**Kick-off: treadmill gait-training exoskeleton**

A rental firm wants a machine that it can lease to rehabilitation clinics for people relearning to walk after a stroke or spinal injury. It moves the patient's hips and knees through a walking pattern over a treadmill, while a harness takes part of the body weight. Units run all day, are wiped with disinfectant and change clinics often. We plan 80 a year.

**Patient**
- Up to 135 kg; hip-to-knee length 360 to 460 mm; pelvis 300 to 430 mm wide.
- Arrives in a wheelchair up to 650 mm wide, over a slope of at most 10 degrees, and is lifted through at least 600 mm.
- Steady relief up to 75 kg while the pelvis rises and falls 50 mm.

**Walking**
- Up to 2.5 km/h. Hip from 25 degrees back to 40 forward; knee from straight to 70.
- Against a spasm, 150 N m at the hip and 80 N m at the knee for a moment, at any angle.

**Staff**
- A therapist can sit at either foot (1000 N). Each handrail carries 660 N.
- One person moves the leg unit up, down and out of the way with under 50 N.

**Site**
- A bay 3.6 m long and 2.2 m wide under a 2.65 m ceiling; no floor anchors; at most 1200 kg. The tall structure comes off for transport.
- One 230 V socket, 1800 W.

**Safety**
- IEC 60601-1. Stopping must not depend on software, and a hanging patient can be let down without power.

**Money and means**
- Works cost: €60,000. We are a small builder of welded and machined equipment. Tooling for the whole machine may cost €25,000, and four people assemble it.

**Design reasoning**

**Keeping the way in free**

The patient arrives from behind in a wheelchair, and therapists sit at both feet, so the rear and both sides must stay open. A four-post gantry would carry the hoist easily, but it puts posts where the therapists and the chair need to be. I choose one column behind the patient's right shoulder, turned 45 degrees, with a jib that reaches 900 mm to the rope. The rope hangs between the treadmill's feet, so the patient's weight cannot tip the machine and no anchors are needed.

At 135 kg the jib's root sees 1325 N × 0.9 m = 1.2 kN m. Two 20 mm cheeks, 140 mm deep, carry that at 9 MPa, which is far more steel than strength asks. The 1200 kg limit allows it. For transport the column lifts off six M12 screws. Ignoring its own weight, the worst screw takes about 2.3 kN.

The belt runs 170 mm above the floor. A 5 degree ramp would be about 2 m long and make the machine about 4.1 m. At 8.6 degrees it ends at 3.25 m. The narrowest place for the chair's wheels is 700 mm, between the foot plates of the handrail posts.

**Carrying the legs**

The leg unit must follow the pelvis, stay upright and then disappear. A vertical slide would follow well, but would leave a tall rail behind the patient. I use a parallelogram with 650 mm arms on a gate hinged to the column. Near level, a 50 mm rise shifts the hips only about 4 mm fore and aft. The gate swings 160 degrees and leaves the ramp clear.

I estimate 260 N m of weight about the arm pivots. A locking gas spring gives about 1.46 kN on a 178 mm lever, which is also 260 N m. Locked, it holds any height for buckling in.

**Torque without width**

The legs pass close to each other, so width is precious. The 150 W motor with its encoder is 86 mm long, while a leg cover is about 84 mm wide away from its joint boss. A motor and reducer stacked on the joint axis therefore lose. Instead the motor lies beside a 12 × 4 ball screw and turns its nut through a 20:40 toothed belt. The screw pulls a lever of 89 mm at the hip and 51 mm at the knee.

The ratio is π × lever, so 280:1 and 160:1. The motor's 0.18 N m becomes 50 and 29 N m, and its 1 N m peak becomes 280 and 160 N m, before losses and at the longest lever. The screw force is then 2π × 2 × 1 N m / 4 mm = 3.1 kN. The levers shorten to 68 mm at full hip flexion and 35 mm with the knee straight, leaving 214 and 111 N m. With 15 % lost, 182 and 94 N m remain.

That 3.1 kN passes through two 6004 bearings, a 5 kN force sensor and needle bearings on 10 mm pins. Buckling of a 10 mm screw core over 331 mm starts near 9 kN. Bending puts about 130 MPa in the inner thigh tube at its slot, against 276 MPa for 6061-T6.

At about 7000 rpm the motor swings the hip at 150 degrees a second and the knee at 260. One drive design serves four joints and the weight relief, which helps the cost aim.

Nested aluminium tubes set the thigh from 350 to 470 mm in 10 mm steps. A right- and left-hand spindle sets the hip width. The cuffs come in four sizes on common 12 mm rods.

**Weight relief that follows the pelvis**

A counterweight would add its own inertia to every step, and a winch alone would have to chase the pelvis at full load. I let the winch set the height only. The rope loops round a moving pulley held down by two springs of 6.6 N/mm each. A screw jack shifts their lower ends by 100 mm to set the relief. At the greatest preload and mid travel each spring pulls 6.6 × 137 = 904 N. Two springs on a two-fall pulley give 904 N in the rope, or 92 kg less crossbar and harness.

Over the pulley's full ±35 mm the springs drift by 13.2 × 35 = 462 N. The fifth drive, with 565 N before losses, cancels that.

Lifting 1325 N on the drum's 33 mm radius takes 44 N m of the winch's 100. The rope's sewn eye is rated 15 kN, eleven times the load. The 760 mm travel plus three and a half dead wraps fits the drum in one layer. A pull on the column lifts the winch brake without power, and a centrifugal brake lets the patient down.

**Belt, rails and seats**

The treadmill motor's 7.5 N m becomes 20 N m at the roller, or 435 N at the belt. A 135 kg patient at a friction of 0.25 needs 331 N. The phenolic deck spans two 120 × 140 × 8 steel beams, which also hold the handrails and the seat pins.

The rail load of 660 N at the tip, 1140 mm ahead of its post, gives 752 N m, about 103 MPa at an index hole and 126 MPa in the tube at its holder. On a seat's far corner, 0.39 m out, 1000 N puts 122 MPa in the 32 mm pin. A square bar inside the post stops the rail from swinging.

**What 80 a year can pay for**

Injection moulds for the covers would swallow the tooling money. I vacuum-form them in ABS. A left outer shell and a right inner shell start as the same forming and differ only in what is routed out, so four moulds make eight shells, and a fifth makes the treadmill hood. The two pelvis boxes are sintered in PA12 without a mould. Base, column and gate are sawn tube and cut plate, welded. Joint heads and brackets are milled; the heads and knee forks are 7075, most other blocks 6061.

**Wires and stopping**

Each joint has eleven wires. Bringing them all back would put 44 across the gate hinge. A servo board for each leg sits at the pelvis instead, so two six-core cables cross, carrying 48 V and CAN. They follow the upper arm.

An isolating transformer feeds everything. Stop buttons on both rails open two contactors in series, disable the belt inverter and drop the winch brake, all without software.

**Building and servicing**

Base and column are welded and coated apart, then bolted together. Winch, springs and electrics follow, then the deck and rollers, which are lowered in with the belt already round them. Drives are built on the bench. Each leg joins its two pelvis carriages as a unit. The outer covers close once the legs are wired; seats, ramp and harness come last. In service, the rear door reaches the column's electronics, and every leg motor and sensor has its own plug or push-on terminals.

**Check against the brief**

The model that follows still lacks two changes asked for below, the slimmer cuffs and the stronger rods and hoops. Both hold up its release, and so do the check of the handrails' lowest setting and the other points left open.

- 135 kg: met by calculation; proof load to be done.
- Thigh length: met, 350 to 470 mm.
- Pelvis width: missed with the larger cuffs. The hip pads set from 262 to 482 mm apart, but the legs pass each other only from 452 mm with the largest cuffs and 362 mm with the next. The largest must reach at least (452 − 430) / 2 = 11 mm less far inward on each leg, the next (362 − 300) / 2 = 31 mm. That takes thinner inner sides and one more size; which thighs then fit has to be tried.
- Wheelchair and slope: met, 700 mm and 8.6 degrees.
- Lift: met on paper, 760 − 4 × 35 = 620 mm once the relief pulley has risen; rope and harness stretch must still come off that.
- Relief of 75 kg over 50 mm: to be tested; the springs and travel allow it.
- Speed: met by the belt, 3.1 km/h; whether the knee's 260 degrees a second keeps up must be worked out.
- Joint angles: met, hip 30 back to 45 forward, knee 0 to 80.
- Spasm torque: met at the drives by calculation, 182 and 94 N m at the worst angles; missed at the cuffs, which are to be tested once they are stronger. If the largest thigh cuff takes the hip's 150 N m alone, its hoop sees about 460 MPa and its rod about 1.1 GPa, and the drive's full 280 N m would bend both. The rods must be hardened and 20 mm thick, for 1.1 × 280/150 × (12/20)³ = 0.44 GPa at that torque, and the hoops' backs 10 mm instead of 5, for 460 × 280/150 / 4 = 215 MPa. Blocks, clamps and the gas spring's force must grow with them, as the six leg rods alone would add about 35 N to the hand force. The same load twists the inner thigh tube at its open slot, which is still to be calculated.
- Seats and handrails: met against yielding, 122 of the seat pin's 355 MPa and 126 of the rail's 235; the safety factors of IEC 60601-1 are still to be applied.
- Hand force: to be tested; I estimate 35 N.
- Bay: met without anchors, 3.25 m long, 2.4 m high, and 1.9 m wide with a seat turned straight out. The seats are turned in before the gate opens, which then needs about 2.0 m.
- Mass: met, 1000 kg. Transport: met.
- Stopping without software: met by the circuit; the time it takes is to be tested.
- 1800 W: not shown. Supply and belt motor can steadily reach 48 × 25 + 550 = 1750 W before losses, and 48 × 21 = 1008 W more for 5 s, so the controller must cap them.
- IEC 60601-1 and lowering without power: to be tested.
- All-day use and disinfectant: open. The life of brushed motors and screws must be calculated, and covers and webbing tried with the agents.
- Cost and tooling: not costed. The shared drive, formed covers and plain steel sections serve them. Release needs priced parts and moulds, and the assembly hours for four people.

Weak spots, none of them settled:
- The handrails adjust in height only. Below their six settings a swinging knee cover could hit them, and nothing senses the rail's height. An acetal spacer of 5 × 38 = 190 mm in each post's sleeve therefore keeps them from going five settings lower; a seated patient has to reach higher. Whether the sixth and lowest setting clears a tall patient's knee cover must still be checked.
- The joints have no brakes, so the rope is what prevents a fall. A collapse can drop the patient 4 × 35 = 140 mm; if the shock proves too great, the drives need brakes.
- A patient over 1.94 m cannot stand upright under the raised crossbar. The buyer must say whether any come; they need a higher jib.

design.py (build123d, millimetres) builds the pieces and their assembly, and ends with product, the parts list, where each made piece names the folder of its shop programs. Part 1 of 6:

FILE: design.py
"""Treadmill gait trainer: two powered leg orthoses on a gate and parallelogram, under a spring-relieved body weight support."""

import math
from bisect import bisect
from collections import defaultdict
from contextlib import contextmanager
from functools import cache
from itertools import accumulate

from build123d import *


# Pose. The patient faces -y; side 1 is the patient's left (+x), side -1 the right.
SIDES = {1: "left", -1: "right"}
HIP_POSE, KNEE_POSE, SEAT_POSE, LIFT_POSE = {1: 22, -1: -6}, {1: 3, -1: 42}, {1: -128, -1: 0}, 5
HIP_RANGE, KNEE_RANGE, LIFT_RANGE, GATE_RANGE = (-30, 45), (0, 80), (-10, 78), 160
THIGH, THIGH_RANGE, SHANK, SHANK_RANGE, INDEX_PITCH = 370, (350, 470), 330, (300, 400), 10
LEG_X, LEG_X_RANGE, HIP_Y, HIP_Z = 260, (190, 300), -750, 1030

EDGE_BREAK = 0.3  # on the cut edges of plates that a hand meets

# Treadmill
FLOOR_Z, FRAME_Z, BELT_Z, DECK_Z, HOOD_Z = 30, 38, 170, 180, 232
HALF_W, REAR_Y, DECK_END, FRONT_Y, NOSE_R = 510, 60, -1370, -2050, 110
BEAM_X, BEAM_W, BEAM_H, BEAM_WALL, BEAM_END = 430, 120, 140, 8, -1500
BEAM_IN, BELT_W, BELT_T, DECK_IN, DECK_BEVEL, DECK_T = BEAM_X - BEAM_W / 2, 620, 2, 317, 21, 2
ROLLER_D, ROLLER_L, ROLLER_YS, ROLLER_Z = 90, 694, (-20, -1420), 123
ROLLER_CROWN, ROLLER_END, CROWN_L, HUB_SEAT, HUB_L, ROLLER_PRESS = 89.9, 89.1, 260, 80.5, 24, 0.08
ROLLER_PULLEY, MOTOR_PULLEY, PULLEY_W, DRIVE_X, TREAD_MOTOR = 120, 45, 26, 334, (0, -1681, 128)
RIBS, RIB_PITCH, RIB_DEPTH, RIB_TIP, RIB_ANGLE = 10, 2.34, 2.2, 0.5, 40  # ISO 9982 profile PJ
TREAD_BOLTS = [(x, y) for x in (70, 195) for y in (-80, 80)]
TAKE_UP, AXLE_BLOCK, MOTOR_SLOT = (-15, 25), (-40, 57), 24  # the rear roller takes the running belt from 0.6 % slack to 2 % stretch; as drawn it has 0.4 %
INVERTER_AT, INVERTER_BOLTS = (-250, -1760, FRAME_Z), [(-80, 0), (80, 0)]
LEDGE_YS, BOARD_YS = (-1345, -90), (-160, -720, -1280)
HOOD_POSTS = [(x, y) for x in (-430, 430) for y in (-1550, -1950)]
HOOD_PROPS, BAY_VENTS = [(x, y) for x in (-110, 160) for y in (-1530, -1860)], range(-1980, -1890, 20)
HOOD_T, HOOD_NOTCH, HOOD_DRAFT, HOOD_CREASE, CREASE_W, CREASE_D = 4.2, (290, -1430), 5, -1795, 24, 2
POST_BOLTS, DECK_BOLT_Y = [(x, y) for x in (-42, 42) for y in (44, -80)], -1250
SEAT_X, SEAT_Y, SEAT_Z, SEAT_REACH, SEAT_W, SEAT_L = 462, -1335, 237, (90, 180), 310, 280
SEAT_PIN, SEAT_ARM_T, SEAT_BOLTS = 32, 15, [(-60, -60), (60, -60), (60, 60), (-60, 60)]
SILL_Y, SILL_Z, SILL_HALF, SILL_T, SILL_BOLTS = -50, 179, 344, 6, (-250, 250)
RAMP_Y, RAMP_END, RAMP_HALF, RAMP_SLOPE, RAMP_RIBS = REAR_Y + SILL_T + 1, 1200, 440, 8.6, range(-420, 421, 210)

# Handrails
SLEEVE_D, SLEEVE_Z, POST_D, POST_Z, POST_LOCK_Z, POST_PITCH = 90, (190, 690), 60, (570, 1145), 665, 38
POST_HOLES, POST_SPACER = range(6), 5 * POST_PITCH  # the spacer blocks five lower settings, where a swinging knee cover can hit the rail
KEY_BAR, KEY_TOP, PISTON_PIN_Z, POST_BOSS = 32, 640, 10, 63.5
POST_SINK = 0.9  # deep enough to break an index hole's rim all round on the curved wall
RAIL_D, RAIL_Z, RAIL_ARM, RAIL_BOLTS, STOP_Y = 40, 1185, (-430, 45), (-415, -385), -690
RAIL_BEND_Y, RAIL_TIP, RAIL_R, CORD_END = -950, (200, -1140, 175), 100, (-40, 40, -190)
RAIL_KNOB_Y, POST_CAP_HOLE = -400, 20
KEY_HOLE, HOLDER_BORE, STATION_BORE = KEY_BAR + 0.1, RAIL_D + 0.35, RAIL_D + 1  # the bores leave room for the tube's tolerance and its coat

# Column and jib, in a frame at the middle of the column's face; its -y points at the rope
ROPE_Y, JIB_REACH, COLUMN_TURN = -760, 900, 45
COLUMN_IN, CHEEK_T, COLUMN_D, JIB_Z, TOP_Z, JIB_END, THROAT_R = 150, 20, 240, 2260, 2400, -1000, 60
COLUMN_OUT, WEB_Y, WEB_T, WEB_Z = COLUMN_IN + CHEEK_T, 140, 8, (230, 2150)
PANEL_SEAM, PANEL_TOP, PANEL_BOLT, FRONT_TIES, REAR_TIES = 1000, 2200, 125, (205, 970, 1030, 2170), (70, 175, 215, 1200, 2170)
SOFFIT_TIES, ROOF_TIES, GUSSET_END, GUSSET_TOP = (-150, -465, -780), (-930, 160), -354, 158
PLINTH_X, PLINTH_W, PLINTH_Y, SHOE_T, SHOE_BOLTS = 130, 35, (-40, 205), 20, (45, 110, 185)
CONSOLE_BAR, CONSOLE_ZS, TRAY_Z, TRAY_T, CONSOLE_AT = (-215, 200), (540, 1145), 696, 12, (-860, -430)
CONSOLE_BOLTS = [(x, y) for x in (-100, 100) for y in (-50, 50)]

# Weight support, in the column's frame
SHEAVE_R, SHEAVE_DROP, RELIEF_X, RELIEF_Y, RELIEF_TRAVEL, RELIEF_BUFFER = 30, 55, -30, 85, 35, 15
JACK_Z, LOWER_Z, TRIM_Z, IDLER_Z, JIB_TIE_Z, PLATE_T = 500, 700, 860, 1755, 2362, 10
SPRING_X, SPRING_D, SPRING_WIRE, SPRING_L, SPRING_FREE, SPRING_COILS, SPRING_HOOK = 59, 42, 6.5, 550, 468, 62, 30  # 6.6 N/mm; 1130 N at most, which is 895 MPa in the hooks
PRELOAD_RANGE, HOOK_HOLE, STUD_L = (-45, 55), 8, 80
FORK_X, FORK_PIN, GUIDE_L, STAY_Y, JACK_BOLTS = 23, 26, 160, 34, [(x, y) for x in (-30, 30) for y in (-25, 25)]
DRUM_R, DRUM_BED, DRUM_END, WINCH_Z, WINCH_X, WINCH_BOLT, WINCH_FEET = 33, (30, 82), 86, 320, -62, 34, [(-17, -32), (-17, 32)]
WINCH_SHAFT, WINCH_KEY, KEYWAY_TOP, HUB_SCREW_Z, ROPE_D, ROPE_GROOVE, ROPE_WRAPS = 19, 6, 12.3, 17, 6, 3.2, 6.5  # key DIN 6885 6 x 6
DRUM_FACE, CLAMP_R, CLAMP_T, CLAMP_BOLTS, SEWN_END, FAIRLEAD = 23, 29, 7, (-6.5, 6.5), (10, 55), 16
ROPE_CELL_L, CATCH_X, CATCH_L, TRAVEL_BOLTS = 25, 43, 40, [(0, -24), (0, 24)]
RELEASE_AT, RELEASE_STROKE, RELEASE_BOSS = (180, 1630), 25, (0, 46, -165)
BAR_Z, BAR_L, HOIST_TRAVEL, HANGER_X, HOOK_Y, HOOK_DROP, HOOK_L = 2000, 490, 760, 185, 48, 150, 82
HOIST_TOP = JIB_Z - BAR_Z - SEWN_END[1] - 2 * RELIEF_TRAVEL  # the end switch: even with the relief pulley right down, the rope's sewn eye stays under the jib, and the crossbar 27 mm
HOIST_RANGE = (-HOIST_TOP, HOIST_TRAVEL - HOIST_TOP)
HOOK_R, HOOK_GATE = 14, (28, 52)
VEST_W, VEST_D, VEST_R, VEST_Z, VEST_T, VEST_GAP, CLOTH_T = 360, 250, 62, (1095, 1285), 4, 90, 2
STRAP_W, BUCKLE_BAR, LOOP_LS, SHOULDER_Z, GROIN_DROP, GROIN_X, GROIN_TILT, GROIN_BUCKLE, ROPE_PIN = 38, 27.5, (190, 108), 1330, 185, 31, 10, 145, (16, -9)

# Gate and parallelogram
HINGE_AT, GATE_Z, GATE_ARM_ZS, GATE_SKEW = (230, 210), (570, 1195), (642, 1125), 11
LUG_T, GATE_GAP, GATE_PIN_BOLTS, BUSH_FLANGE, SHIM_T = 15, 5, [(-16, 0), (16, 0)], 3, 1.8  # the shims are picked at assembly
LOCK_R, LOCK_SHUT, LOCK_BUSH, LOCK_TAPER, GATE_STOP_R = 120, -62, (18, 12), 1 / 5, 65
MAST_Y, MAST_Z, SHROUD_X, SHROUD_Y, SHROUD_SEAM = 330, (545, 1335), 90, (160, 375), 225
SHROUD_BOLTS = [(y, z) for y in (195, 255) for z in (575, 1305)]
ARM_L, ARM_TAIL, ARM_W, ARM_H, ARM_GAP, PIVOT_D, PIVOT_SPAN = 650, 18, 50, 40, 300, 16, 76
ARM_STAGGER, PIVOT_BOSS, STOP_ALONG, STOP_D = 20, 28, 55, 24  # the upper arm lies further back, which leaves 42 mm between the raised arms
PIVOT_THREAD, PIVOT_UNDERCUT, PIVOT_WASHER = 20, 3.5, (24, 13, 2.5)  # washer ISO 7089 M12
LINK_PIVOT, GAS_ALONG, GAS_ROOT, GAS_TILT, GAS_SEAT_T, GAS_RANGE = (345 + ARM_STAGGER, 270), 455, (0, -15, -185), 40, 12, (400, 650)
GAS_D, GAS_TUBE_L, GAS_HEAD, GAS_BUFFER_L, GAS_LEVER, GAS_UNLOCK = 40, 345, (30, 55), 25, (0, 13, 42), 20

# Pelvis, from the middle of the hip axis
PELVIS_Y, PELVIS_T, PELVIS_HALF, PELVIS_Z = 293, 15, 275, (120, 275)
SLIDE_ZS, SPINDLE_Z, SPINDLE_Y, SLIDE_BOLTS = (145, 225), 185, 278, (-240, -60, 60, 240)
CARRIER_Y, CARRIAGE_X, NUT_X, CARRIER_BOLTS, CARRIER_DOWELS = (238, 263), -85, -65, (-20, 12, 44), (-4, 28)
CARRIAGE_BOLTS, LINK_BOLTS = [(-18, -16), (18, 16)], [(x, z) for x in (-18, 18) for z in (165, 205)]
PAD_W, PAD_H, PAD_Y, PAD_Z, PAD_ROD = 200, 150, 157, 140, (58, 258)
PAD_DROP, HIP_BUCKLE = 25, (VEST_W / 2 + CLOTH_T + 5, 70)
PAD_BOLTS = [(s * PAD_ROD[0] + u, -PAD_DROP) for s in SIDES for u in (-10, 10)]
BOX_X, BOX_Z, BOX_EARS = 160, 175, [(-86, 75), (86, 75)]
BOX_TOP, SEAL_T, SEAL_H, SEAL_SQUEEZE, SEAL_LINE, SEAL_HOLES = PELVIS_Z[1] - BOX_Z, 8, 28, 4, 13.5, {-33: 5.7, 0: 7.4, 33: 5.7}
BOARD_W, BOARD_H, BOARD_HOLES, BOARD_LIFT = 140, 100, [(x, y) for x in (-65, 65) for y in (-45, 45)], 8

# Legs, each link from its upper joint
HIP_LEVER, HIP_LEVER_TILT, HIP_PIN = 89, 7.5, (276, 80)
KNEE_LEVER, KNEE_LEVER_TILT, KNEE_PIN = 51, 55, (-85, 247)
HUB_R, HUB_W, JOINT_R, JOINT_W, JOINT_GAP, CAP_T, CAP_BOLT = 26, 30, 32, 56, 32, 2, 26
BEARING_SEAT, NEEDLE_SEAT = 41.99, 13.98  # 42 M7 for a 6004, 14 R7 for an HK1012
OUTER_TUBE, INNER_TUBE = (30, 40, 3, 4), (25, 35, 3, 4)  # as drawn stock: width, depth, wall, corner
SLIDE_BORE, SLIDE_PLAY, GLUE_GAP = (24.6, 34.6, 1.3), 0.2, 0.4  # the outer tube is broached, the inner one milled to fit it
SLIDE = [size - SLIDE_PLAY for size in SLIDE_BORE[:2]]
NECK, THIGH_INNER_END, THIGH_OUTER, THIGH_LOCK, THIGH_CUFF = 40, 270, (54, 265), 245, 175
SHANK_OUTER_END, SHANK_LOCK, SHANK_CUFF, SHANK_INNER_L = 210, 195, 120, 245
HIP_TANG, KNEE_TANG, SHANK_TANG = (-50, -70), (61, 73), (-48, -62)
BRACKET_X, BRACKET_DOWELS, BLOCK_DOWEL, DOWEL_SINK = (-21, 25), [(-11, 234), (11, 252)], (0, 26, 0), 0.5  # so sunk, a dowel ends 0.2 short of an outer tube's bore
ROD_D, ROD_X, ROD_LEG, ROD_R, PLUG_D = 12, 29, 200, 25, 14
ROD_FLAT, FLAT_FROM, LEVER_BOSS = 4.8, 60, 18  # the clamp levers bear on flats, so that the rods cannot turn
# Cuffs: half the width, and how far the middle lies inside the leg's plane. Inside their pads they are 216, 170, 120 and 88 wide, and each fits every rod:
# a heavy patient gets the large pair on the thighs, and the others move one place down the leg.
CUFFS = {"Large": (114, 158), "Thigh": (91, 135), "Calf": (66, 110), "Ankle": (50, 110)}
CUFF_H, CUFF_FLAT, HOOP_H, HOOP_T, LINING_H, LINING_T, TAB_ANGLE, TAB_L = 70, 15, 36, 5, 76, 6, 55, 28
SPARE_CUFFS = [(-180, -1600), (-10, -1850)]  # the pair that is not in use lies on the hood
LIFTER_Z, LIFTER_REACH, LIFTER_BAR_Z, LIFTER_EYE_Z, SLING_EYE_Z, SLING_Z, SLING_HALF = -87, 140, -60, -300, -386, -474, 50
INSTEP_Z, HEEL_Z, HEEL_BACK, HEEL_W = -402, -449, 65, 20
LIFTER_BAR, LIFTER_EDGES, LIFTER_T, LIFTER_PLUG_Y = (-9, 182), (-18.4, 5.6), 4, -85
LIFTER_SLOTS, LIFTER_SCREW_Z = [(28, 170, -1.8), (28, 85, -11), (113, 170, -11)], sum(LIFTER_EDGES) / 2

# Leg covers: rows of (along, across from, across to, side, side, fullness, middle)
COVER_HALF, COVER_WALL, COVER_PLAY, BOSS_R, BOSS_H = 42, 2.5, 0.25, 42, 47
KNEE_ROWS = [(z, back, front, -COVER_HALF, COVER_HALF, 5, 0) for z, back, front in ((-57, -52, 116), (20, -50, 127), (60, -33, 145), (82, -12, 151), (105, 9, 155), (150, 24, 158), (200, 24, 154), (274, 24, 142))]
HIP_ROWS = [(y, low, high, -COVER_HALF, COVER_HALF, 5, 0) for y, low, high in ((-80, -52, 114), (30, -53, 117), (120, -53, 120), (210, -52, 118), (301, -52, 114))]
KNEE_SHAPE = dict(start=(50, "z"), end=(26, "dome"), draft=3, at=Plane((0, 0, 0), (0, 0, 1), (1, 0, 0)))
HIP_SHAPE = dict(start=(60, "z"), end=(42, "z"), draft=3, at=Plane.YZ)
COVER_BOLTS = {"knee": [(28, -8, 48, 8), (15, -52, 238, 20)], "hip": [(28, 85, -18, 8), (28, 274, 35, 8)]}  # foot and length of each standoff
OVAL, COVER_TIES, TIE_X, GROMMET_D = ((-92, 130), (-92, 200)), (205, 8), 7, 12
CABLE_EYES = {"hip": [((22, 212, 50), (0, 0, 1)), ((22, 186, 50), (0, 0, 1)), ((24, 0, 72), (0, -1, 0))], "knee": [((20, -104, 200), (0, 0, 1))]}  # rays from inside the inner shells
SHELL_MOUNTS = {  # place, way and size of the bundle
    "hip": {"entry": (208, 66, (0, 0, 1), 5.5), "rear": (150, 12, (0, 1, 0), 2.5), "front": (62, 20, (0, 1, 0), 2.5), "hip 1": (140, 50, (0, 1, 0), 5.5), "hip 2": (60, 54, (0, 1, 0), 5.5), "hip 3": (-18, 60, (0, 1, 0), 5.5)},
    "knee": {"entry": (-92, 236, (0, 0, 1), 5.5), "rear": (-78, 92, (0, 0, 1), 2.5), "front": (-46, 46, (0, -1, 1), 2.5)},
}

# Linear drive: z runs from the rear pin along the screw, the motor lies toward +y
PIN_D, EYE_W, EYE_L, EYE_GAP, CELL_L, CELL_STUD = 10, 16, 22, 17, 15, 9
BARREL_R, BARREL_Z, CASE_Z, CASE_END, CASE_R, BOLT_R = 27.5, 122, 148, 178, 22, 24.5
SCREW_D, SCREW_LEAD, BUFFER_L, NUT_Z, TRIM_L = 12, 4, 6, 168, 276
DRIVE_RANGES = {"Ball screw": (220, 331), "Knee screw": (220, 289)}  # from pin to pin, between the buffer, squeezed by a third, and the stop ring
TOOTH_PITCH, MOTOR_TEETH, NUT_TEETH, PULLEY_SPAN, TOOTH_Z = 3, 20, 40, 51.6, 162.5
MOTOR_D, MOTOR_L, ENCODER_L, MOTOR_BOLT_R = 40, 71, 15, 11
MOTOR_PLATE_T, BELT_SLOT, PLATE_BOLTS = 3, 2, [(s * x, y) for x, y in ((21.5, 26), (20.5, 34)) for s in SIDES]
FLANGE_T, FLANGE_HOLES = 5, 24

# Electrics on the back of the web: height, and the screws of each unit
UNITS = {"Transformer": (530, [(u, v) for u in (-80, 80) for v in (-109, 109)]), "Power supply": (850, [(0, -122), (0, 122)]), "Controller": (2020, [(0, -107), (0, 107)])}
CONTACTOR_Z, CONTACTOR_US, CONTACTOR_BOLTS = 1290, (104, 60), [(0, -44), (0, 44)]
PLUGS = {  # their sockets' sizes
    "pluggable 5.08 3": (15.5, 15.2, 8), "pluggable 3.81 6": (23.8, 11.2, 6), "XT60": (16, 8.5, 1.5), "RJ45": (15, 14, 1.5), "ferrule": (7, 7, 0.5), "Mini-Fit 2x3": (14, 10, 10),
    "Micro-Fit 2x1": (7, 4, 6), "Micro-Fit 2x3": (10, 7, 6), "Micro-Fit 2x5": (16, 7, 6), "Micro-Fit 2x6": (19, 7, 6), "JST GH 2": (4, 4.5, 3), "JST GH 3": (5.3, 4.5, 3), "JST GH 4": (6.5, 4.5, 3),
}
SOCKETS = {  # plug, mouth, way out
    "Transformer": {"mains": ("pluggable 5.08 3", (-20, -100, 15), "-Y"), "supply": ("pluggable 5.08 3", (35, 100, 15), "+Y"), "inverter": ("pluggable 5.08 3", (55, -100, 40), "-Y")},
    "Power supply": {"mains": ("pluggable 5.08 3", (35, -112, 25), "-Y"), "drives": ("XT60", (48, 112, 30), "+Y"), "logic": ("Micro-Fit 2x1", (18, 112, 20), "+Y")},
    "Contactor": {"line": ("ferrule", (0, -35, 30), "-Y"), "link": ("ferrule", (0, 35, 30), "+Y"), "control": ("Micro-Fit 2x3", (-11, -35, 13), "-Y"), "brake": ("Micro-Fit 2x1", (-12, 35, 13), "+Y")},
    "Controller": {"bus": ("Micro-Fit 2x3", (-45, -97, 15), "-Y"), "console": ("RJ45", (80, -97, 15), "-Y")},
    "Inverter": {"mains": ("pluggable 5.08 3", (-35, 90, 20), "+Y"), "control": ("pluggable 3.81 6", (35, 90, 20), "+Y"), "motor": ("Mini-Fit 2x3", (70, -6, 70), "+X")},
    "Treadmill motor": {"motor": ("Mini-Fit 2x3", (90, -86, 5), "-X")},
    "Console": {"console": ("RJ45", (-40, 110, 70), "+Y")},
    "Winch motor": {"motor": ("Micro-Fit 2x6", (0, -32, -185), "-Y")},
    "Screw jack": {"motor": ("Micro-Fit 2x5", (130, -10, -5), "+Z")},
    "Servo motor": {"encoder": ("JST GH 4", (0, -18, 5 - MOTOR_L - ENCODER_L), "-Y")},
    "Force sensor": {"force": ("JST GH 2", (0, 13, CELL_L / 2), "+Y")},
    "Rope sensor": {"force": ("JST GH 2", (0, -16, ROPE_CELL_L / 2), "-Y")},
    "Angle sensor": {"angle": ("JST GH 3", (0, 18, 5), "+Y")},
    "Travel sensor": {"angle": ("JST GH 3", (20, 0, 12), "+X")},
}
MOTOR_TABS, TAB_PITCH = (0, -4, -MOTOR_L - ENCODER_L - 4), 10  # two angled tabs 2.8 x 0.8
SAFETY_Z, SERVO_U, SERVO_ZS, EARTH_STUDS, INLET_Z, PANEL_EARTH = 1110, 55, {"trim": 1580, "hoist": 1750}, [(-65, 320), (-65, 360), (-75, 270)], 122, 75
WEB_SLOT, TRUNK_WAY, CONSOLE_WAY, STOP_WAY = (-100, 1430), (164, 1320), (164, 800), (-150, 90)  # cable ways in the column
BEAM_WAY_Y, BEAM_WAY_Z, WAY_D, MOUNT_H, STOP_SOCKET = -200, 62, 25, 5, (0, 27, 32)
BUS_PINS = ["+48V_DRIVE", "+48V", "CAN_H", "GND", "GND", "CAN_L"]  # pin 5 takes the screen
SERVO_SOCKETS = {  # plug, place, upper or lower edge, nets
    "bus": ("Mini-Fit 2x3", 0, 1, BUS_PINS),
    "motor 1": ("XT30", -44, 1, ["MOTOR_P1", "MOTOR_N1"]),
    "motor 2": ("XT30", 44, 1, ["MOTOR_P2", "MOTOR_N2"]),
    "signals 1": ("Micro-Fit 2x6", -22, 1, ["+5V", "GND", "ENC_A1", "ENC_B1", "+12V", "LOOP1", "+3V3", "WIPER1", "GND", "+48V_BRAKE", "BRAKE"]),
    "signals 2": ("Micro-Fit 2x5", 22, 1, ["+5V", "GND", "ENC_A2", "ENC_B2", "+12V", "LOOP2", "+3V3", "WIPER2", "GND"]),
}
SAFETY_SOCKETS = {
    "drives": ("XT60", 48, -1, ["GND", "+48V_SAFE"]),
    "logic": ("Micro-Fit 2x1", 18, -1, ["+48V_IN", "GND"]),
    "right leg": ("Mini-Fit 2x3", -51, 1, ["FEED1", *BUS_PINS[1:]]),
    "left leg": ("Mini-Fit 2x3", -33, 1, ["FEED2", *BUS_PINS[1:]]),
    "hoist": ("Mini-Fit 2x3", -15, 1, ["FEED3", *BUS_PINS[1:]]),
    "trim": ("Mini-Fit 2x3", 3, 1, ["FEED4", *BUS_PINS[1:]]),
    "controller": ("Micro-Fit 2x4", 20, 1, ["HEARTBEAT", *BUS_PINS[1:]]),  # eight ways, two of them empty: it cannot be swapped with a contactor's plug
    "contactor A": ("Micro-Fit 2x3", 52, 1, ["COIL_A", "SINK_A", "MIRROR_A", "GND", "+24V", "STO_A"]),
    "contactor B": ("Micro-Fit 2x3", 36, 1, ["COIL_B", "SINK_B", "MIRROR_B", "GND", "+24V", "STO_B"]),
    "left stop": ("Micro-Fit 2x2", -52, -1, ["+48V_STOP", "LINK_A", "GND", "LINK_B"]),
    "right stop": ("Micro-Fit 2x2", -36, -1, ["LINK_A", "COIL_A", "LINK_B", "SINK_B"]),
    "inverter": ("Micro-Fit 2x3", -20, -1, ["STO_A", "STO_B", "CAN_H", "GND", "GND", "CAN_L"]),
}
HEADER_PEGS = {"Mini-Fit 2x3": (8.4, 6.6), "Micro-Fit 2x6": (10.7, 4.6), "Micro-Fit 2x5": (7.7, 4.6), "Micro-Fit 2x4": (4.7, 4.6)} | {f"Micro-Fit 2x{n}": (0, 4.6) for n in (1, 2, 3)}  # apart, and from the edge

X, Y, Z = Vector(1, 0, 0), Vector(0, 1, 0), Vector(0, 0, 1)
WAYS = {"+X": X, "-X": -X, "+Y": Y, "-Y": -Y, "+Z": Z}
ADD, CUT, ON_BASE = Mode.ADD, Mode.SUBTRACT, (Align.CENTER, Align.CENTER, Align.MIN)
COLUMN = Pos(0, ROPE_Y) * Rot(0, 0, COLUMN_TURN) * Pos(0, JIB_REACH)
PELVIS = Pos(0, HIP_Y, HIP_Z)


# ---- Features ----


def frame(at, z=Z, x=None):
    return Location(Plane(Vector(at), x_dir=x, z_dir=z))


def point(place, *xyz):
    return (place * Pos(Vector(*xyz))).position


def heading(place, way):
    return point(place, way) - place.position


def polar(r, degrees):
    return r * math.cos(math.radians(degrees)), r * math.sin(math.radians(degrees))


def route(corners, radii, closed=False):
    """A wire through the corners, each rounded to its radius."""
    corners, spans = [Vector(c) for c in corners], []
    for k, (b, r) in enumerate(zip(corners, radii)):
        if not r:
            spans.append([b])
            continue
        u, v = (corners[k - 1] - b).normalized(), (corners[(k + 1) % len(corners)] - b).normalized()
        half = math.acos(u.dot(v)) / 2
        spans.append([b + u * r / math.tan(half), b + (u + v).normalized() * (r / math.sin(half) - r), b + v * r / math.tan(half)])
    edges = []
    for span, following in zip(spans, spans[1:] + [spans[0] if closed else spans[-1]]):
        if len(span) == 3:
            edges.append(Edge.make_three_point_arc(*span))
        if (following[0] - span[-1]).length > 1e-5:
            edges.append(Edge.make_line(span[-1], following[0]))
    return Wire(edges)


def outline(*corners):
    """A sketch from corners (u, v) or (u, v, radius)."""
    return Face(route([c[:2] for c in corners], [c[2] if len(c) > 2 else 0 for c in corners], True))


def oblong(us, vs, r=0):
    return outline((us[0], vs[0], r), (us[1], vs[0], r), (us[1], vs[1], r), (us[0], vs[1], r))


def across(size, middle=0):
    return middle - size / 2, middle + size / 2


def hull(a, ra, b, rb):
    """A sketch wrapped round two circles."""
    a, b = Vector(a), Vector(b)
    u, lean = (b - a).normalized(), (ra - rb) / (b - a).length
    p, q = [u * lean + Z.cross(u) * s * math.sqrt(1 - lean**2) for s in (1, -1)]
    return Face(Wire([Edge.make_three_point_arc(a + p * ra, a - u * ra, a + q * ra), Edge.make_line(a + q * ra, b + q * rb), Edge.make_three_point_arc(b + q * rb, b + u * rb, b + p * rb), Edge.make_line(b + p * rb, a + p * ra)]))


def folded(t, *corners):
    """The section of a sheet: corners of its middle line, each bend with its inside radius."""
    line = [Vector(c[:2]) for c in corners]
    ways = [(b - a).normalized() for a, b in zip(line, line[1:])]
    faces = {1: [], -1: []}
    for c, p, u, v in zip(corners, line, ways[:1] + ways, ways + ways[-1:]):
        for s, face in faces.items():
            q = p + Z.cross(u + v) * (s * t / 2 / (1 + u.dot(v)))
            face.append((q.X, q.Y, c[2] + t * (s * u.cross(v).Z < 0) if len(c) > 2 else 0))
    return outline(*faces[1], *faces[-1][::-1])


def prism(sketch, axis, span, mode=ADD):
    """Extrudes a sketch along "X" (drawn in y, z), "Y" (x, z) or "Z" (x, y)."""
    plane, way = {"X": (Plane.YZ, X), "Y": (Plane.XZ, Y), "Z": (Plane.XY, Z)}[axis]
    return extrude(Pos(way * min(span)) * (plane * sketch), abs(span[1] - span[0]), dir=way, mode=mode)


def block(xs, ys, zs, mode=ADD):
    return prism(oblong(xs, ys), "Z", zs, mode)


def boxtube(w, h, wall, r, axis, span):
    prism(oblong(across(w), across(h), r), axis, span)
    prism(oblong(across(w - 2 * wall), across(h - 2 * wall), max(r - wall, 0)), axis, span, CUT)


def pegs(d, length, way, *starts, mode=ADD):
    with Locations(*[frame(p, way) for p in starts]):
        Cylinder(d / 2, length, align=ON_BASE, mode=mode)


def holes(d, depth, way, *mouths):
    pegs(d, depth, way, *mouths, mode=CUT)


def lead_in(d, way, *mouths, size=0.5):
    with Locations(*[frame(p, way) for p in mouths]):
        Cone(d / 2 + size, d / 2, size, align=ON_BASE, mode=CUT)


def break_edges(plate, t):
    """Chamfers what has been cut so far of a plate t thick, on both of its faces, or both ends of a section t long."""
    normals = defaultdict(list)
    for face in plate.faces():
        for edge in face.edges():
            normals[edge].append(face.normal_at(edge @ 0.5))
    chamfer([edge for edge, sides in normals.items() if abs(sides[0].dot(sides[-1])) < 0.01 and abs(edge.length - t) > 0.01], EDGE_BREAK)


def turned(*profile, at=Location(), mode=ADD):
    """Revolves corners (diameter, z) or (diameter, z, radius) about z."""
    revolve(at * (Plane.XZ * outline(*[(c[0] / 2, *c[1:]) for c in profile])), Axis(at.position, heading(at, Z)), mode=mode)


def ring(d, bore, zs, edge=0):
    low, high = ([(d - 2 * edge, zs[0]), (d, zs[0] + edge)], [(d, zs[1] - edge), (d - 2 * edge, zs[1])]) if edge else ([(d, zs[0])], [(d, zs[1])])
    turned((bore, zs[0]), *low, *high, (bore, zs[1]))


def hexagon(flats, zs, mode=ADD):
    prism(outline(*[polar(flats / math.sqrt(3), 60 * k) for k in range(6)]), "Z", zs, mode)


def bent(d, corners, r, wall=0):
    """Sweeps a rod or tube through corners with one bend radius."""
    start = Plane(Vector(corners[0]), z_dir=Vector(corners[1]) - Vector(corners[0]))
    face = Face(Wire.make_circle(d / 2, start), [Wire.make_circle(d / 2 - wall, start)] if wall else [])
    sweep(face, route(corners, [0] + [r] * (len(corners) - 2) + [0]))


def mirrored(piece):
    with BuildPart() as other:
        mirror(piece, Plane.YZ)
    return other.part


HIP_TIP, KNEE_TIP = polar(HIP_LEVER, 90 + HIP_LEVER_TILT), polar(KNEE_LEVER, 90 + KNEE_LEVER_TILT)
BARREL_BOLTS = [polar(BOLT_R, 45 + 90 * k) for k in range(4)]
LID_BOLTS = [polar(BOLT_R, 210), polar(BOLT_R, 330), (0, PULLEY_SPAN + 18.5)]
MOTOR_BOLTS = [polar(MOTOR_BOLT_R, 90 + 120 * k) for k in range(3)]
HINGE = point(COLUMN, *HINGE_AT)
REAR_PIVOT = point(PELVIS, 0, *LINK_PIVOT) + Vector(0, *polar(ARM_L, -LIFT_POSE))
LOWER_PIVOT = REAR_PIVOT - Vector(0, ARM_STAGGER, ARM_GAP)
ARM_STOP = point(Pos(REAR_PIVOT) * Rot(-LIFT_RANGE[1], 0, 0), 0, -STOP_ALONG, (ARM_H + STOP_D) / 2)
LOCK_HOLES = [polar(LOCK_R, LOCK_SHUT + swing) for swing in (0, GATE_RANGE)]
FEET = [(x, y) for x in (-BEAM_X, BEAM_X) for y in (-30, -1000, -1880)] + [tuple(point(COLUMN, x, 200))[:2] for x in (-95, 95)]
YOKE_Z = TRIM_Z + PLATE_T + 2 * FORK_PIN + TRIM_L


# ---- Leg covers ----


def section(x, y0, y1, z0, z1, n, mid, slope, side):
    """The outline across X at x: y0 to y1 wide at height mid, z0 to z1 high. n: 2 an ellipse, 3 full, 6 nearly square; (above, below) if they differ. Both halves lean in from mid by slope, the draft."""
    y, half, edges = (y0 + y1) / 2, (y1 - y0) / 2, []
    for high, power in zip((z1 - mid, z0 - mid), n if isinstance(n, tuple) else (n, n)):
        if abs(high) < 1e-6:
            edges.append(Edge.make_line((x, y1, mid), (x, y0, mid)))
            continue
        lean = min(slope * abs(high), 0.6 * half)
        turns = [k * math.pi / 400 for k in range(401)]
        rise = [abs(math.sin(t)) ** (2 / power) if 0 < k < 400 else 0 for k, t in enumerate(turns)]
        fine = [Vector(x, y + (half - lean * r) * math.copysign(abs(math.cos(t)) ** (2 / power), math.cos(t)), mid + high * r) for t, r in zip(turns, rise)]
        run = [0, *accumulate((b - a).length for a, b in zip(fine, fine[1:]))]
        spots = [(bisect(run, s := run[-1] * k / 20) - 1, s) for k in range(1, 20)]
        points = [fine[0], *(fine[i] + (fine[i + 1] - fine[i]) * ((s - run[i]) / (run[i + 1] - run[i])) for i, s in spots), fine[-1]]
        ways = [Vector(0, -lean, way * high).normalized() * (run[-1] / 20) for way in (1, -1)]
        edges.append(Edge.make_spline(points, ways, parameters=list(range(21)), scale=False))
    return Wire([edges[side < 0], Edge.make_line((x, y0, mid), (x, y1, mid))] if side else edges)


def rounded(s, depth, how):
    """Rows that close the end s over depth: a "dome", a barrel about "y" or "z" (which narrows at its tip, for draft), or "flat" with an edge of that radius."""
    x, y0, y1, z0, z1, n, mid = s
    y, out = (y0 + y1) / 2, []
    for f in (0.12, 0.2, 0.3, 0.4, 0.5, 0.6, 0.7, 0.8, 0.87, 0.93, 0.97, 0.99, 1):
        fy, fz = {"dome": (f, f), "y": (1, f), "z": (f, 1 - (1 - f) ** ((n + 5) / 6) * 0.95), "flat": (1, 1)}[how]
        edge = abs(depth) * (1 - f) * (how == "flat")
        out.append((x + depth * (1 - math.sqrt(1 - f * f)), y + (y0 - y) * fy + edge, y + (y1 - y) * fy - edge, mid + (z0 - mid) * fz + edge, mid + (z1 - mid) * fz - edge, n, mid))
    return out


def even(rows):
    """Rows at even steps, on curves that pass through the given ones and never overshoot them: a loft through uneven sections bulges."""
    flat = [(*r[:5], *(r[5] if isinstance(r[5], tuple) else (r[5], r[5])), r[6]) for r in rows]
    steps = [math.hypot(b[0] - a[0], max(abs(v - u) for u, v in zip(a[1:5], b[1:5]))) for a, b in zip(flat, flat[1:])]
    rates = [[(v - u) / h for u, v in zip(a, b)] for a, b, h in zip(flat, flat[1:], steps)]
    slopes = [rates[0], *([2 * p * q / (p + q) if p * q > 0 else 0 for p, q in zip(a, b)] for a, b in zip(rates, rates[1:])), rates[-1]]
    out, count = [], round(sum(steps) / 8)
    for i in range(count):
        s, k = i * sum(steps) / (count - 1), 0
        while k < len(steps) - 1 and s > steps[k]:
            s, k = s - steps[k], k + 1
        t, h = s / steps[k], steps[k]
        r = [(1 + 2 * t) * (1 - t) ** 2 * a + t * (1 - t) ** 2 * h * p + t * t * (3 - 2 * t) * b + t * t * (t - 1) * h * q for a, b, p, q in zip(flat[k], flat[k + 1], slopes[k], slopes[k + 1])]
        out.append((*r[:5], (r[5], r[6]), r[7]))
    return out


def laid(rows, wall, start, end, past):
    rows = [(*r[:5], r[5] if len(r) > 5 else 2.5, r[6] if len(r) > 6 else (r[3] + r[4]) / 2) for r in rows]
    if wall:
        slope = lambda k, i: (rows[min(k + 1, len(rows) - 1)][i] - rows[max(k - 1, 0)][i]) / (rows[min(k + 1, len(rows) - 1)][0] - rows[max(k - 1, 0)][0])
        rows = [(r[0], *(r[i] + wall * math.hypot(1, slope(k, i)) * (1 if i % 2 else -1) for i in range(1, 5)), r[5] + 0.12 * wall, r[6]) for k, r in enumerate(rows)]
    for way, how in ((1, start), (-1, end)):
        first, rest = (rows[0], rows[1:]) if way > 0 else (rows[-1], rows[-2::-1])
        first = (first[0] + way * (wall if how else -past * bool(wall)), *first[1:])
        rows = ((rounded(first, way * max(how[0] - wall, 1), how[1]) if how else [first]) + rest)[::way]
    return even(rows)


def body(rows, wall=0.0, start=None, end=None, side=0, past=1.0, draft=1.5, at=Plane.XY):
    """A smooth solid along X through rows (x, y0, y1, z0, z1, n, mid); n and mid may be left off; mid = z0 (a flat bottom) is for solid bodies with square or dome ends only.
    start, end: (depth, "dome", "y", "z" or "flat") closes that end inside the first or last x, round or with an edge radius, and the next row lies further in than depth; None cuts it square and leaves it open.
    With wall: the room inside, which runs past an open end. side: 1 or -1 gives only what lies above or below mid; a room then reaches 1 past it, so that a half shell is the one less the other. at: where X, Y and Z lie."""
    rows = [(*r[:6], r[6] - side * bool(wall)) for r in laid(rows, wall, start, end, past)]
    near = [(rows[max(k - 1, 0)], rows[min(k + 1, len(rows) - 1)]) for k in range(len(rows))]
    steep = [min(math.hypot(1, max(abs(b[1] - a[1]), abs(b[2] - a[2])) / (b[0] - a[0])), 4) for a, b in near]
    return Solid.make_loft([at * section(*r, math.tan(math.radians(draft)) * s, side) for r, s in zip(rows, steep)])


@cache
def skin(joint, wall=0.0):
    """The half of a cover on +x, or the room that lies so far inside it."""
    rows, shape = {"hip": (HIP_ROWS, HIP_SHAPE), "knee": (KNEE_ROWS, KNEE_SHAPE)}[joint]
    return body(rows, wall, side=1, **shape)


@cache
def on_skin(joint, wall, inside, way):
    """Where a ray from inside leaves the skin, and the outward normal there."""
    return max(skin(joint, wall).find_intersection_points(Axis(inside, way)), key=lambda hit: hit[0].dot(Vector(way)))


@cache
def cover_shape(joint, wall=0.0):
    """The skin with the round boss over the joint, a dimple for each screw, and on the knee a raised oval."""
    plain = skin(joint, wall)
    with BuildPart() as shape:
        add(plain)
        turned((0, 20), (2 * (BOSS_R - wall), 20), (2 * (BOSS_R - 6 - 0.8 * wall), BOSS_H - wall, 8 - wall), (0, BOSS_H - wall), at=frame((0, 0, 0), X))
        if joint == "knee":
            loft([Plane.YZ.offset(COVER_HALF + rise - wall) * hull(OVAL[0], r, OVAL[1], r) for rise, r in ((-1.5, 25 - 0.3 * wall), (1.5, 20 - 0.3 * wall))])
        for x, y, z, length in COVER_BOLTS[joint]:
            turned((0, 0), (10 + 0.85 * wall, 0), (30 + 0.85 * wall, 10), (0, 10), at=frame((x + length + COVER_WALL - wall, y, z), X), mode=CUT)
    return shape.part


def cover_cuts(joint, half):
    """What is routed out of a formed shell: outlines, and their depth from the seam."""
    if joint == "hip":
        thigh, carrier = oblong((-100, 68), (-70, 42), 6), oblong((CARRIER_Y[0] - 1.5, CARRIER_Y[1] + 1.5), (-33.5, 57.5), 4.2)
        return [(thigh, 19)] + [(carrier, BOSS_H)] * (half == "inner")
    shank, thigh, cuff_block, window = oblong((-25, 70), (-70, 24), 5), oblong((-40, 50), (52, 290), 5), oblong((-37, 0), (THIGH_CUFF - 19, 290), 5), oblong((-63, -49), (119, 143), 5)
    return [(shank, 17), (thigh, 18), (cuff_block, BOSS_H)] + [(window, BOSS_H)] * (half == "outer")


def cable_eye(joint, inside, way):
    spot, out = on_skin(joint, 0.0, inside, way)
    return spot - out * COVER_WALL / 2, out


def cover_tie(z):
    """The seat of a pair of screws across the knee cover's front seam."""
    spot, out = on_skin("knee", 0.0, (TIE_X - 3, -60, z), (0, -1, 0))
    return frame((0, spot.Y, z), (0, out.Y, out.Z), X)


@cache
def cover_shell(joint, half):
    outside, inside, cuts = cover_shape(joint), cover_shape(joint, COVER_WALL), cover_cuts(joint, half)
    with BuildPart() as shell:
        add(outside)
        add(inside, mode=CUT)
        block((-1, COVER_PLAY), across(700), across(700), CUT)
        for sketch, depth in cuts:
            prism(sketch, "X", (-1, depth), CUT)
        holes(4.5, COVER_WALL, X, *[(x + length, y, z) for x, y, z, length in COVER_BOLTS[joint]])
        for middle, out in [cable_eye(joint, *ray) for ray in CABLE_EYES[joint] if half == "inner"]:
            holes(GROMMET_D, 8, out, middle - out * 4)
        for seat in [cover_tie(z) for z in COVER_TIES if joint == "knee"]:
            holes(3.4, 6, heading(seat, -Z), point(seat, TIE_X, 0, 1))
    return shell.part


def make_left_knee_outer_shell():
    return cover_shell("knee", "outer")


def make_right_knee_outer_shell():
    return mirrored(cover_shell("knee", "outer"))


def make_right_knee_inner_shell():
    return cover_shell("knee", "inner")


def make_left_knee_inner_shell():
    return mirrored(cover_shell("knee", "inner"))


def make_left_hip_outer_shell():
    return cover_shell("hip", "outer")


def make_right_hip_outer_shell():
    return mirrored(cover_shell("hip", "outer"))


def make_right_hip_inner_shell():
    return cover_shell("hip", "inner")


def make_left_hip_inner_shell():
    return mirrored(cover_shell("hip", "inner"))


# ---- Linear drive: one for each hip and knee, and one that trims the relief ----


def make_drive_housing():
    floor = CASE_Z + MOTOR_PLATE_T
    with BuildPart() as housing:
        prism(hull((0, 0), BARREL_R, (0, PULLEY_SPAN), CASE_R), "Z", (floor, CASE_END))
        pegs(2 * BARREL_R, floor - BARREL_Z, Z, (0, 0, BARREL_Z))
        prism(hull((0, 0), 21.5, (0, PULLEY_SPAN), 15), "Z", (floor, CASE_END), CUT)
        holes(BEARING_SEAT, CASE_Z - BARREL_Z, Z, (0, 0, BARREL_Z))
        lead_in(BEARING_SEAT, Z, (0, 0, BARREL_Z))
        holes(36, MOTOR_PLATE_T, Z, (0, 0, CASE_Z))
        holes(3, 9, Z, *[(x, y, floor) for x, y in PLATE_BOLTS])
        holes(3, 10, Z, *[(x, y, BARREL_Z) for x, y in BARREL_BOLTS])
        holes(3, 8, -Z, *[(x, y, CASE_END) for x, y in LID_BOLTS])
    return housing.part


def make_motor_plate():
    """It carries the motor, and slides 1 mm each way under four screws that are reached from behind. The belt is pulled to 110 N on the shaft, and the screws are tightened."""
    with BuildPart() as plate:
        prism(hull((0, 26), BARREL_R, (0, PULLEY_SPAN), CASE_R), "Z", (0, MOTOR_PLATE_T))
        block(across(60), (-10, 18), (0, MOTOR_PLATE_T), CUT)
        holes(2 * BARREL_R + BELT_SLOT + 0.5, MOTOR_PLATE_T, Z, (0, 0))
        holes(15, MOTOR_PLATE_T, Z, (0, PULLEY_SPAN))  # the motor's pilot
        holes(3.4, MOTOR_PLATE_T, Z, *[(x, y + PULLEY_SPAN) for x, y in MOTOR_BOLTS])
        for x, y in PLATE_BOLTS:
            prism(hull((x, y - BELT_SLOT / 2), 1.7, (x, y + BELT_SLOT / 2), 1.7), "Z", (0, MOTOR_PLATE_T), CUT)
    return plate.part


def make_belt_lid():
    with BuildPart() as lid:
        prism(hull((0, 0), BARREL_R + 0.5, (0, PULLEY_SPAN), CASE_R + 0.5), "Z", (0, 1.5))
        holes(28, 1.5, Z, (0, 0))
        holes(3.4, 1.5, Z, *LID_BOLTS)
    return lid.part


def make_guide_tube():
    """The screw retracts into it; its cup closes the barrel and holds the bearings' outer rings.
    Force sensor and rear eye are tightened into it first. Of its ring of holes, the four are then used that bring the eye square to the motor, within 7.5 degrees."""
    z0, z1 = EYE_L + CELL_L, BARREL_Z
    with BuildPart() as tube:
        turned((10, z0), (19, z0), (20, z0 + 0.5), (20, z1 - 14, 1), (40, z1 - 14), (40, z1 - FLANGE_T, 1), (2 * BARREL_R, z1 - FLANGE_T), (2 * BARREL_R, z1), (41.9, z1), (41.9, z1 + 2),
               (36, z1 + 2), (36, z1 - 9), (14, z1 - 9), (14, z0 + CELL_STUD), (10, z0 + CELL_STUD))  # M10 x 1 for the force sensor
        holes(3.4, FLANGE_T, -Z, *[(*polar(BOLT_R, 360 * k / FLANGE_HOLES), z1) for k in range(FLANGE_HOLES)])
    return tube.part


def make_nut_sleeve():
    """M20 x 1 outside for the lock nut KM4, and inside for the ball nut's nose. The pulley's seat is knurled."""
    with BuildPart() as sleeve:
        turned((14, 116), (18.6, 116), (20, 116.7), (20, 123), (20.01, 124), (20.01, CASE_Z), (25, CASE_Z), (25, 150), (28.07, 150), (28.07, NUT_Z - 0.5), (27, NUT_Z), (20, NUT_Z), (20, 156), (14, 156))
    return sleeve.part


def make_drive_eye():
    with BuildPart() as eye:
        prism(outline((-11, -11, 11), (11, -11, 11), (11, EYE_L), (-11, EYE_L)), "X", across(EYE_W))
        holes(NEEDLE_SEAT, EYE_W, X, (-EYE_W / 2, 0, 0))
        lead_in(NEEDLE_SEAT, -X, (EYE_W / 2, 0, 0))
        holes(10, 12.5, -Z, (0, 0, EYE_L))  # M10 x 1, blind: the needle bearing has a whole seat
    return eye.part


def make_motor_cooler():
    fins = [c for z in range(4, 54, 5) for c in ((47, z), (43, z), (43, z + 3), (47, z + 3))]
    with BuildPart() as cooler:
        turned((MOTOR_D + 0.1, 0), (47, 0), *fins, (47, 56), (MOTOR_D + 0.1, 56))
    return cooler.part


def make_drive_fork():
    with BuildPart() as fork:
        block(across(58), across(24), (0, 10))
        prism(outline((-12, 0), (12, 0), (12, FORK_PIN + 12, 12), (-12, FORK_PIN + 12, 12)), "X", across(HUB_W))
        prism(oblong(across(EYE_GAP), (12, 50), 3.2), "Y", across(30), CUT)
        holes(PIN_D, HUB_W, X, (-HUB_W / 2, 0, FORK_PIN))
        holes(6.6, 10, Z, (-FORK_X, 0), (FORK_X, 0))
    return fork.part


def make_servo_motor():
    with BuildPart() as motor:
        turned((0, -MOTOR_L - ENCODER_L), (36, -MOTOR_L - ENCODER_L, 2), (36, -MOTOR_L), (MOTOR_D, -MOTOR_L), (MOTOR_D, 0), (14.9, 0), (14.9, 2), (6.1, 2), (6.1, -30), (0, -30))
        holes(3, 6, -Z, *MOTOR_BOLTS)
        _, y, z = MOTOR_TABS
        for x in across(TAB_PITCH):
            prism(folded(0.8, (y + 3, z + 5), (y + 3, z, 0.8), (y, z)), "X", across(2.8, x))
        sockets("Servo motor")
    return motor.part


def make_servo_shaft():
    with BuildPart() as shaft:
        ring(6, 0, (-30, 28), 0.3)
        block((2.5, 4), across(6), (8, 28), CUT)
    return shaft.part


def toothed_rim(teeth, zs):
    r = teeth * TOOTH_PITCH / math.tau - 0.4
    ring(2 * r, 0, zs)
    holes(2, zs[1] - zs[0], Z, *[(*polar(r - 0.25, 360 * k / teeth), zs[0]) for k in range(teeth)])


def make_motor_pulley():
    with BuildPart() as pulley:
        toothed_rim(MOTOR_TEETH, (-5.2, 5.2))
        pegs(23, 1.2, Z, (0, 0, -6.4), (0, 0, 5.2))
        pegs(14, 7, Z, (0, 0, 6.4))
        holes(6, 20, Z, (0, 0, -6.4))
        block((2.5, 4), across(5), (-6.4, 13.4))  # flat in the bore
    return pulley.part


def make_nut_pulley():
    with BuildPart() as pulley:
        toothed_rim(NUT_TEETH, (-5.5, 5))
        holes(28, 11, Z, (0, 0, -5.5))
    return pulley.part


def band(ra, b, rb, t, axis, span):
    prism(hull((0, 0), ra + t, b, rb + t) - hull((0, 0), ra, b, rb), axis, span)


def make_toothed_belt():
    nut, motor = [n * TOOTH_PITCH / math.tau - 0.4 for n in (NUT_TEETH, MOTOR_TEETH)]
    with BuildPart() as belt:
        band(nut, (0, PULLEY_SPAN), motor, 1.2, "Z", across(9))  # its back, without the teeth
    return belt.part


def make_ball_screw(longest):
    length = longest - EYE_L - NUT_Z + 9
    with BuildPart() as screw:
        ring(SCREW_D, 0, (-length, 0))
        ring(13.5, 0, (-length - 1.5, -length))  # the stop ring meets the nut's nose
        ring(10, 0, (-1, CELL_STUD), 0.8)
    return screw.part

def make_ball_nut():
    with BuildPart() as nut:
        ring(25.5, SCREW_D + 0.06, (0, 26), 0.5)
        ring(20, SCREW_D + 0.06, (-9, 0))
    return nut.part


def make_lock_nut():
    with BuildPart() as nut:
        turned((20, 0), (26, 0), (32, 2), (32, 6), (20, 6))
        holes(4, 6, Z, *[polar(16, 90 * k) for k in range(4)])
    return nut.part


def make_screw_buffer():
    with BuildPart() as buffer:
        ring(16.5, SCREW_D - 0.2, (0, BUFFER_L))
    return buffer.part


def make_force_sensor():
    with BuildPart() as sensor:
        ring(26, 0, (0, CELL_L), 1)
        ring(10, 0, (-CELL_STUD, CELL_L + CELL_STUD), 0.8)
        sockets("Force sensor")
    return sensor.part


# ---- Legs ----


def joint_fork():
    """Cuts the bearing seats into a fork's two cheeks, and the holes for the screws of their caps."""
    holes(BEARING_SEAT, JOINT_W, X, (-JOINT_W / 2, 0, 0))
    for s in SIDES:
        lead_in(BEARING_SEAT, -X * s, (s * JOINT_W / 2, 0, 0))
        holes(4, 12, -X * s, *[(s * JOINT_W / 2, y, 0) for y in across(2 * CAP_BOLT)])


def joint_head(tip, profile, tang, tang_end, pins, open_side):
    """A hub with its drive lever, and a tang that is bonded and pinned in a leg tube. The pins' holes are reamed through tube and tang together."""
    w, h = tang
    prism(profile, "X", across(HUB_W))
    prism(oblong(across(w), across(h), 2), "Z", (tang_end, -NECK))
    holes(20, HUB_W, X, (-HUB_W / 2, 0, 0))  # H7
    lead_in(20, -X, (HUB_W / 2, 0, 0))
    holes(5, HUB_R, open_side, (0, 0))  # M5, set screw
    holes(PIN_D, HUB_W, X, (-HUB_W / 2, *tip))  # H7
    holes(6, w, X, *[(-w / 2, 0, z) for z in pins])


def make_hip_beam():
    y, z = HIP_PIN
    with BuildPart() as beam:
        prism(outline((-JOINT_R, -40, JOINT_R), (256, -40, 8), (y + 12, 10, 20), (y + 12, z + 12, 12), (y - 12, z + 12, 12), (y - 12, 60, 9), (236, 60, 4), (236, -5, 12),
                      (JOINT_R, -5, 4), (JOINT_R, JOINT_R, JOINT_R), (-JOINT_R, JOINT_R, JOINT_R)), "X", across(JOINT_W))
        prism(outline(polar(JOINT_R, 45), (0, 0), (0, -10), (70, -10), (70, -5), (JOINT_R * math.sqrt(2) + 5, -5, 20)), "X", across(JOINT_W))
        prism(oblong(across(JOINT_GAP), (-50, 66), 10.2), "Z", across(100), CUT)
        block(across(EYE_GAP), (240, 300), (66, 100), CUT)
        joint_fork()
        for s in SIDES:
            block((s * HUB_W / 2, s * 30), (240, 300), (60, 100), CUT)
            prism(oblong((100, 228), (-34, -11), 9), "X", (s * 4, s * 30), CUT)
            holes(4, 10, -X * s, *[(s * x, v, w) for x, v, w, _ in COVER_BOLTS["hip"]])
        holes(PIN_D, HUB_W, X, (-HUB_W / 2, y, z))  # H7
        holes(9, JOINT_W, X, *[(-JOINT_W / 2, sum(CARRIER_Y) / 2, w) for w in CARRIER_BOLTS])
        holes(10, JOINT_W, X, *[(-JOINT_W / 2, sum(CARRIER_Y) / 2, w) for w in CARRIER_DOWELS])  # H7; the dowels carry the hip's torque
    return beam.part


def make_hip_head():
    (y, z), tang = HIP_TIP, [size - 2 * INNER_TUBE[2] - GLUE_GAP for size in INNER_TUBE[:2]]
    with BuildPart() as head:
        joint_head(HIP_TIP, outline((-19, -NECK), (19, -NECK), (HUB_R, 0, 40), (y + 11, z + 12, 12), (y - 11, z + 12, 12), (-HUB_R, 0, 40)), tang, -80, HIP_TANG, -Y)
        prism(oblong(across(EYE_GAP), (z - 40, z + 20), 6.2), "Y", across(100), CUT)
    return head.part


def make_shank_head():
    y, z = KNEE_TIP
    with BuildPart() as head:
        joint_head(KNEE_TIP, outline((-20, -NECK), (20, -NECK), (20, 18, 20), (y + 2, z + 12, 12), (y - 12, z + 12, 11), (y - 12, z - 5, 12), (-20, -16, 20)), SLIDE, -70, SHANK_TANG, Y)
        prism(outline((-70, -25), (-22, -25), (-22, 22), (25, 22), (25, 50), (-70, 50)), "X", across(EYE_GAP), CUT)
    return head.part


def make_knee_fork():
    w, h = SLIDE
    with BuildPart() as fork:
        prism(outline((-JOINT_R, -JOINT_R, JOINT_R), (JOINT_R, -JOINT_R, JOINT_R), (JOINT_R, 6, 32), (20, THIGH_OUTER[0]), (-20, THIGH_OUTER[0]), (-JOINT_R, 6, 32)), "X", across(JOINT_W))
        prism(oblong(across(JOINT_GAP), (-50, 42), 8.2), "Y", across(80), CUT)
        prism(oblong(across(w), across(h), 2), "Z", (THIGH_OUTER[0], THIGH_RANGE[0] - THIGH_INNER_END))
        joint_fork()
        holes(6, w, X, *[(-w / 2, 0, z) for z in KNEE_TANG])
        for s in SIDES:
            holes(4, 10, -X * s, (s * JOINT_W / 2, *COVER_BOLTS["knee"][0][1:3]))
    return fork.part


def make_joint_shaft():
    with BuildPart() as shaft:
        ring(20.01, 0, across(JOINT_W - 1), 0.8)  # k6
        holes(6, 12, -Z, (0, 0, JOINT_W / 2 - 0.5))  # the angle sensor's shaft
    return shaft.part


def make_bearing_cap():
    with BuildPart() as cap:
        ring(2 * JOINT_R - 2, 32, (0, CAP_T))
        holes(4.5, CAP_T, Z, (-CAP_BOLT, 0), (CAP_BOLT, 0))
    return cap.part


def make_angle_sensor():
    with BuildPart() as sensor:
        prism(hull((-CAP_BOLT, 0), 5, (CAP_BOLT, 0), 5), "Z", (0, 2))
        ring(36, 0, (0, 11), 0.5)
        holes(6.02, 8, Z, (0, 0))
        holes(4.5, 2, Z, (-CAP_BOLT, 0), (CAP_BOLT, 0))
        sockets("Angle sensor")
    return sensor.part


def make_angle_sensor_shaft():
    with BuildPart() as shaft:
        ring(5.96, 0, (-10, 8), 0.3)
    return shaft.part


def leg_tube(tube, span, pins, locks, blocks=()):
    """An inner tube has a row of index holes, and at its back the slot for the stop screw. Each block on a tube has a dowel in the back wall."""
    boxtube(*tube, "Z", span)
    if tube is OUTER_TUBE:
        prism(oblong(across(SLIDE_BORE[0]), across(SLIDE_BORE[1]), SLIDE_BORE[2]), "Z", span, CUT)
    else:
        block(across(SLIDE[0]), across(SLIDE[1]), span, Mode.INTERSECT)
    if pins:
        holes(6, tube[0], X, *[(-tube[0] / 2, 0, z) for z in pins])
    if blocks:
        holes(6, tube[1] / 2, Y, *[(0, 0, z) for z in blocks])
    holes(6.1 if len(locks) > 1 else 6.4, tube[0], X, *[(-tube[0] / 2, 0, z) for z in range(min(locks), max(locks) + 1, INDEX_PITCH)])
    if len(locks) > 1:
        prism(hull((0, locks[0]), 3.3, (0, locks[1]), 3.3), "Y", (0, 20), CUT)


def make_thigh_inner_tube():
    with BuildPart() as tube:
        leg_tube(INNER_TUBE, (-THIGH_INNER_END, -NECK), HIP_TANG, [THIGH_LOCK - length for length in THIGH_RANGE])
    return tube.part


def make_thigh_outer_tube():
    with BuildPart() as tube:
        leg_tube(OUTER_TUBE, THIGH_OUTER, KNEE_TANG, [THIGH_LOCK], [THIGH_CUFF])
        holes(6, OUTER_TUBE[0], X, *[(-OUTER_TUBE[0] / 2, *p) for p in BRACKET_DOWELS])
        holes(6.6, 20, Y, (0, 0, THIGH_LOCK))
    return tube.part


def make_shank_outer_tube():
    with BuildPart() as tube:
        leg_tube(OUTER_TUBE, (-SHANK_OUTER_END, -NECK), SHANK_TANG, [-SHANK_LOCK], [LIFTER_Z, -SHANK_CUFF])
        holes(6.6, 20, Y, (0, 0, -SHANK_LOCK))
    return tube.part


def make_shank_inner_tube():
    with BuildPart() as tube:
        leg_tube(INNER_TUBE, (-15, SHANK_INNER_L - 15), (), [length - SHANK_LOCK for length in SHANK_RANGE], [0])
    return tube.part


def tube_way(tube, zs):
    prism(oblong(across(tube[0] + GLUE_GAP), across(tube[1] + GLUE_GAP), 4.1 if tube is OUTER_TUBE else 3.2), "Z", zs, CUT)


def length_lock(z):
    holes(12, 15, -X, (25, 0, z))  # M12 x 1.5, index plunger
    holes(6, 12, -Y, (0, 27, z))  # M6, stop screw


def make_left_thigh_bracket():
    y, z = KNEE_PIN
    with BuildPart() as bracket:
        prism(outline((27, z - 22), (27, z + 14), (y - 12, z + 14, 12), (y - 12, z - 12, 12), (-62, z - 12, 20), (-27, z - 22)), "X", across(HUB_W))
        block(BRACKET_X, across(54), (z - 22, z + 14))
        prism(oblong(across(EYE_GAP), (y - 20, y + 19), 4.2), "Z", across(60, z), CUT)
        tube_way(OUTER_TUBE, (z - 22, z + 14))
        length_lock(THIGH_LOCK)
        holes(6, BRACKET_X[1] - BRACKET_X[0], X, *[(BRACKET_X[0], *p) for p in BRACKET_DOWELS])  # H7
        holes(PIN_D, HUB_W, X, (-HUB_W / 2, y, z))  # H7
        for s in SIDES:
            holes(4, 10, -X * s, (s * HUB_W / 2, *COVER_BOLTS["knee"][1][1:3]))
    return bracket.part


def make_right_thigh_bracket():
    return mirrored(make_left_thigh_bracket())


def make_lock_collar():
    with BuildPart() as collar:
        prism(oblong((-21, 25), across(54), 4), "Z", across(28))
        tube_way(OUTER_TUBE, across(28))
        length_lock(0)
    return collar.part


def rod_block(tube):
    with BuildPart() as clamp:
        prism(oblong((-21, ROD_X + LEVER_BOSS), across(52), 4), "Z", across(30))
        tube_way(tube, across(30))
        holes(ROD_D + 0.1, 52, Y, (ROD_X, -26, 0))
        holes(14, 8, Y, (ROD_X, -26, 0))  # H7, flanged bush
        holes(8, LEVER_BOSS, X, (ROD_X, 0, 0))  # M8, clamp lever
        holes(PLUG_D, 12, Y, (0, -26, 0))  # the glue goes in here
        holes(6, 12, -Y, BLOCK_DOWEL)  # H7
    return clamp.part


def make_cuff_block():
    return rod_block(OUTER_TUBE)


def make_ankle_block():
    return rod_block(SLIDE)


ROD_CORNERS = [(0, -ROD_LEG, 0), (0, 0, 0), (-ROD_LEG, 0, 0)]


def make_cuff_rod():
    with BuildPart() as rod:
        bent(ROD_D, ROD_CORNERS, ROD_R)
        flat, along = (ROD_FLAT, ROD_FLAT + 20), (-ROD_LEG - 10, -FLAT_FROM)
        for sketch in (oblong(flat, along, 6.2), oblong(along, flat, 6.2)):
            prism(sketch, "Z", across(ROD_D), CUT)
    return rod.part
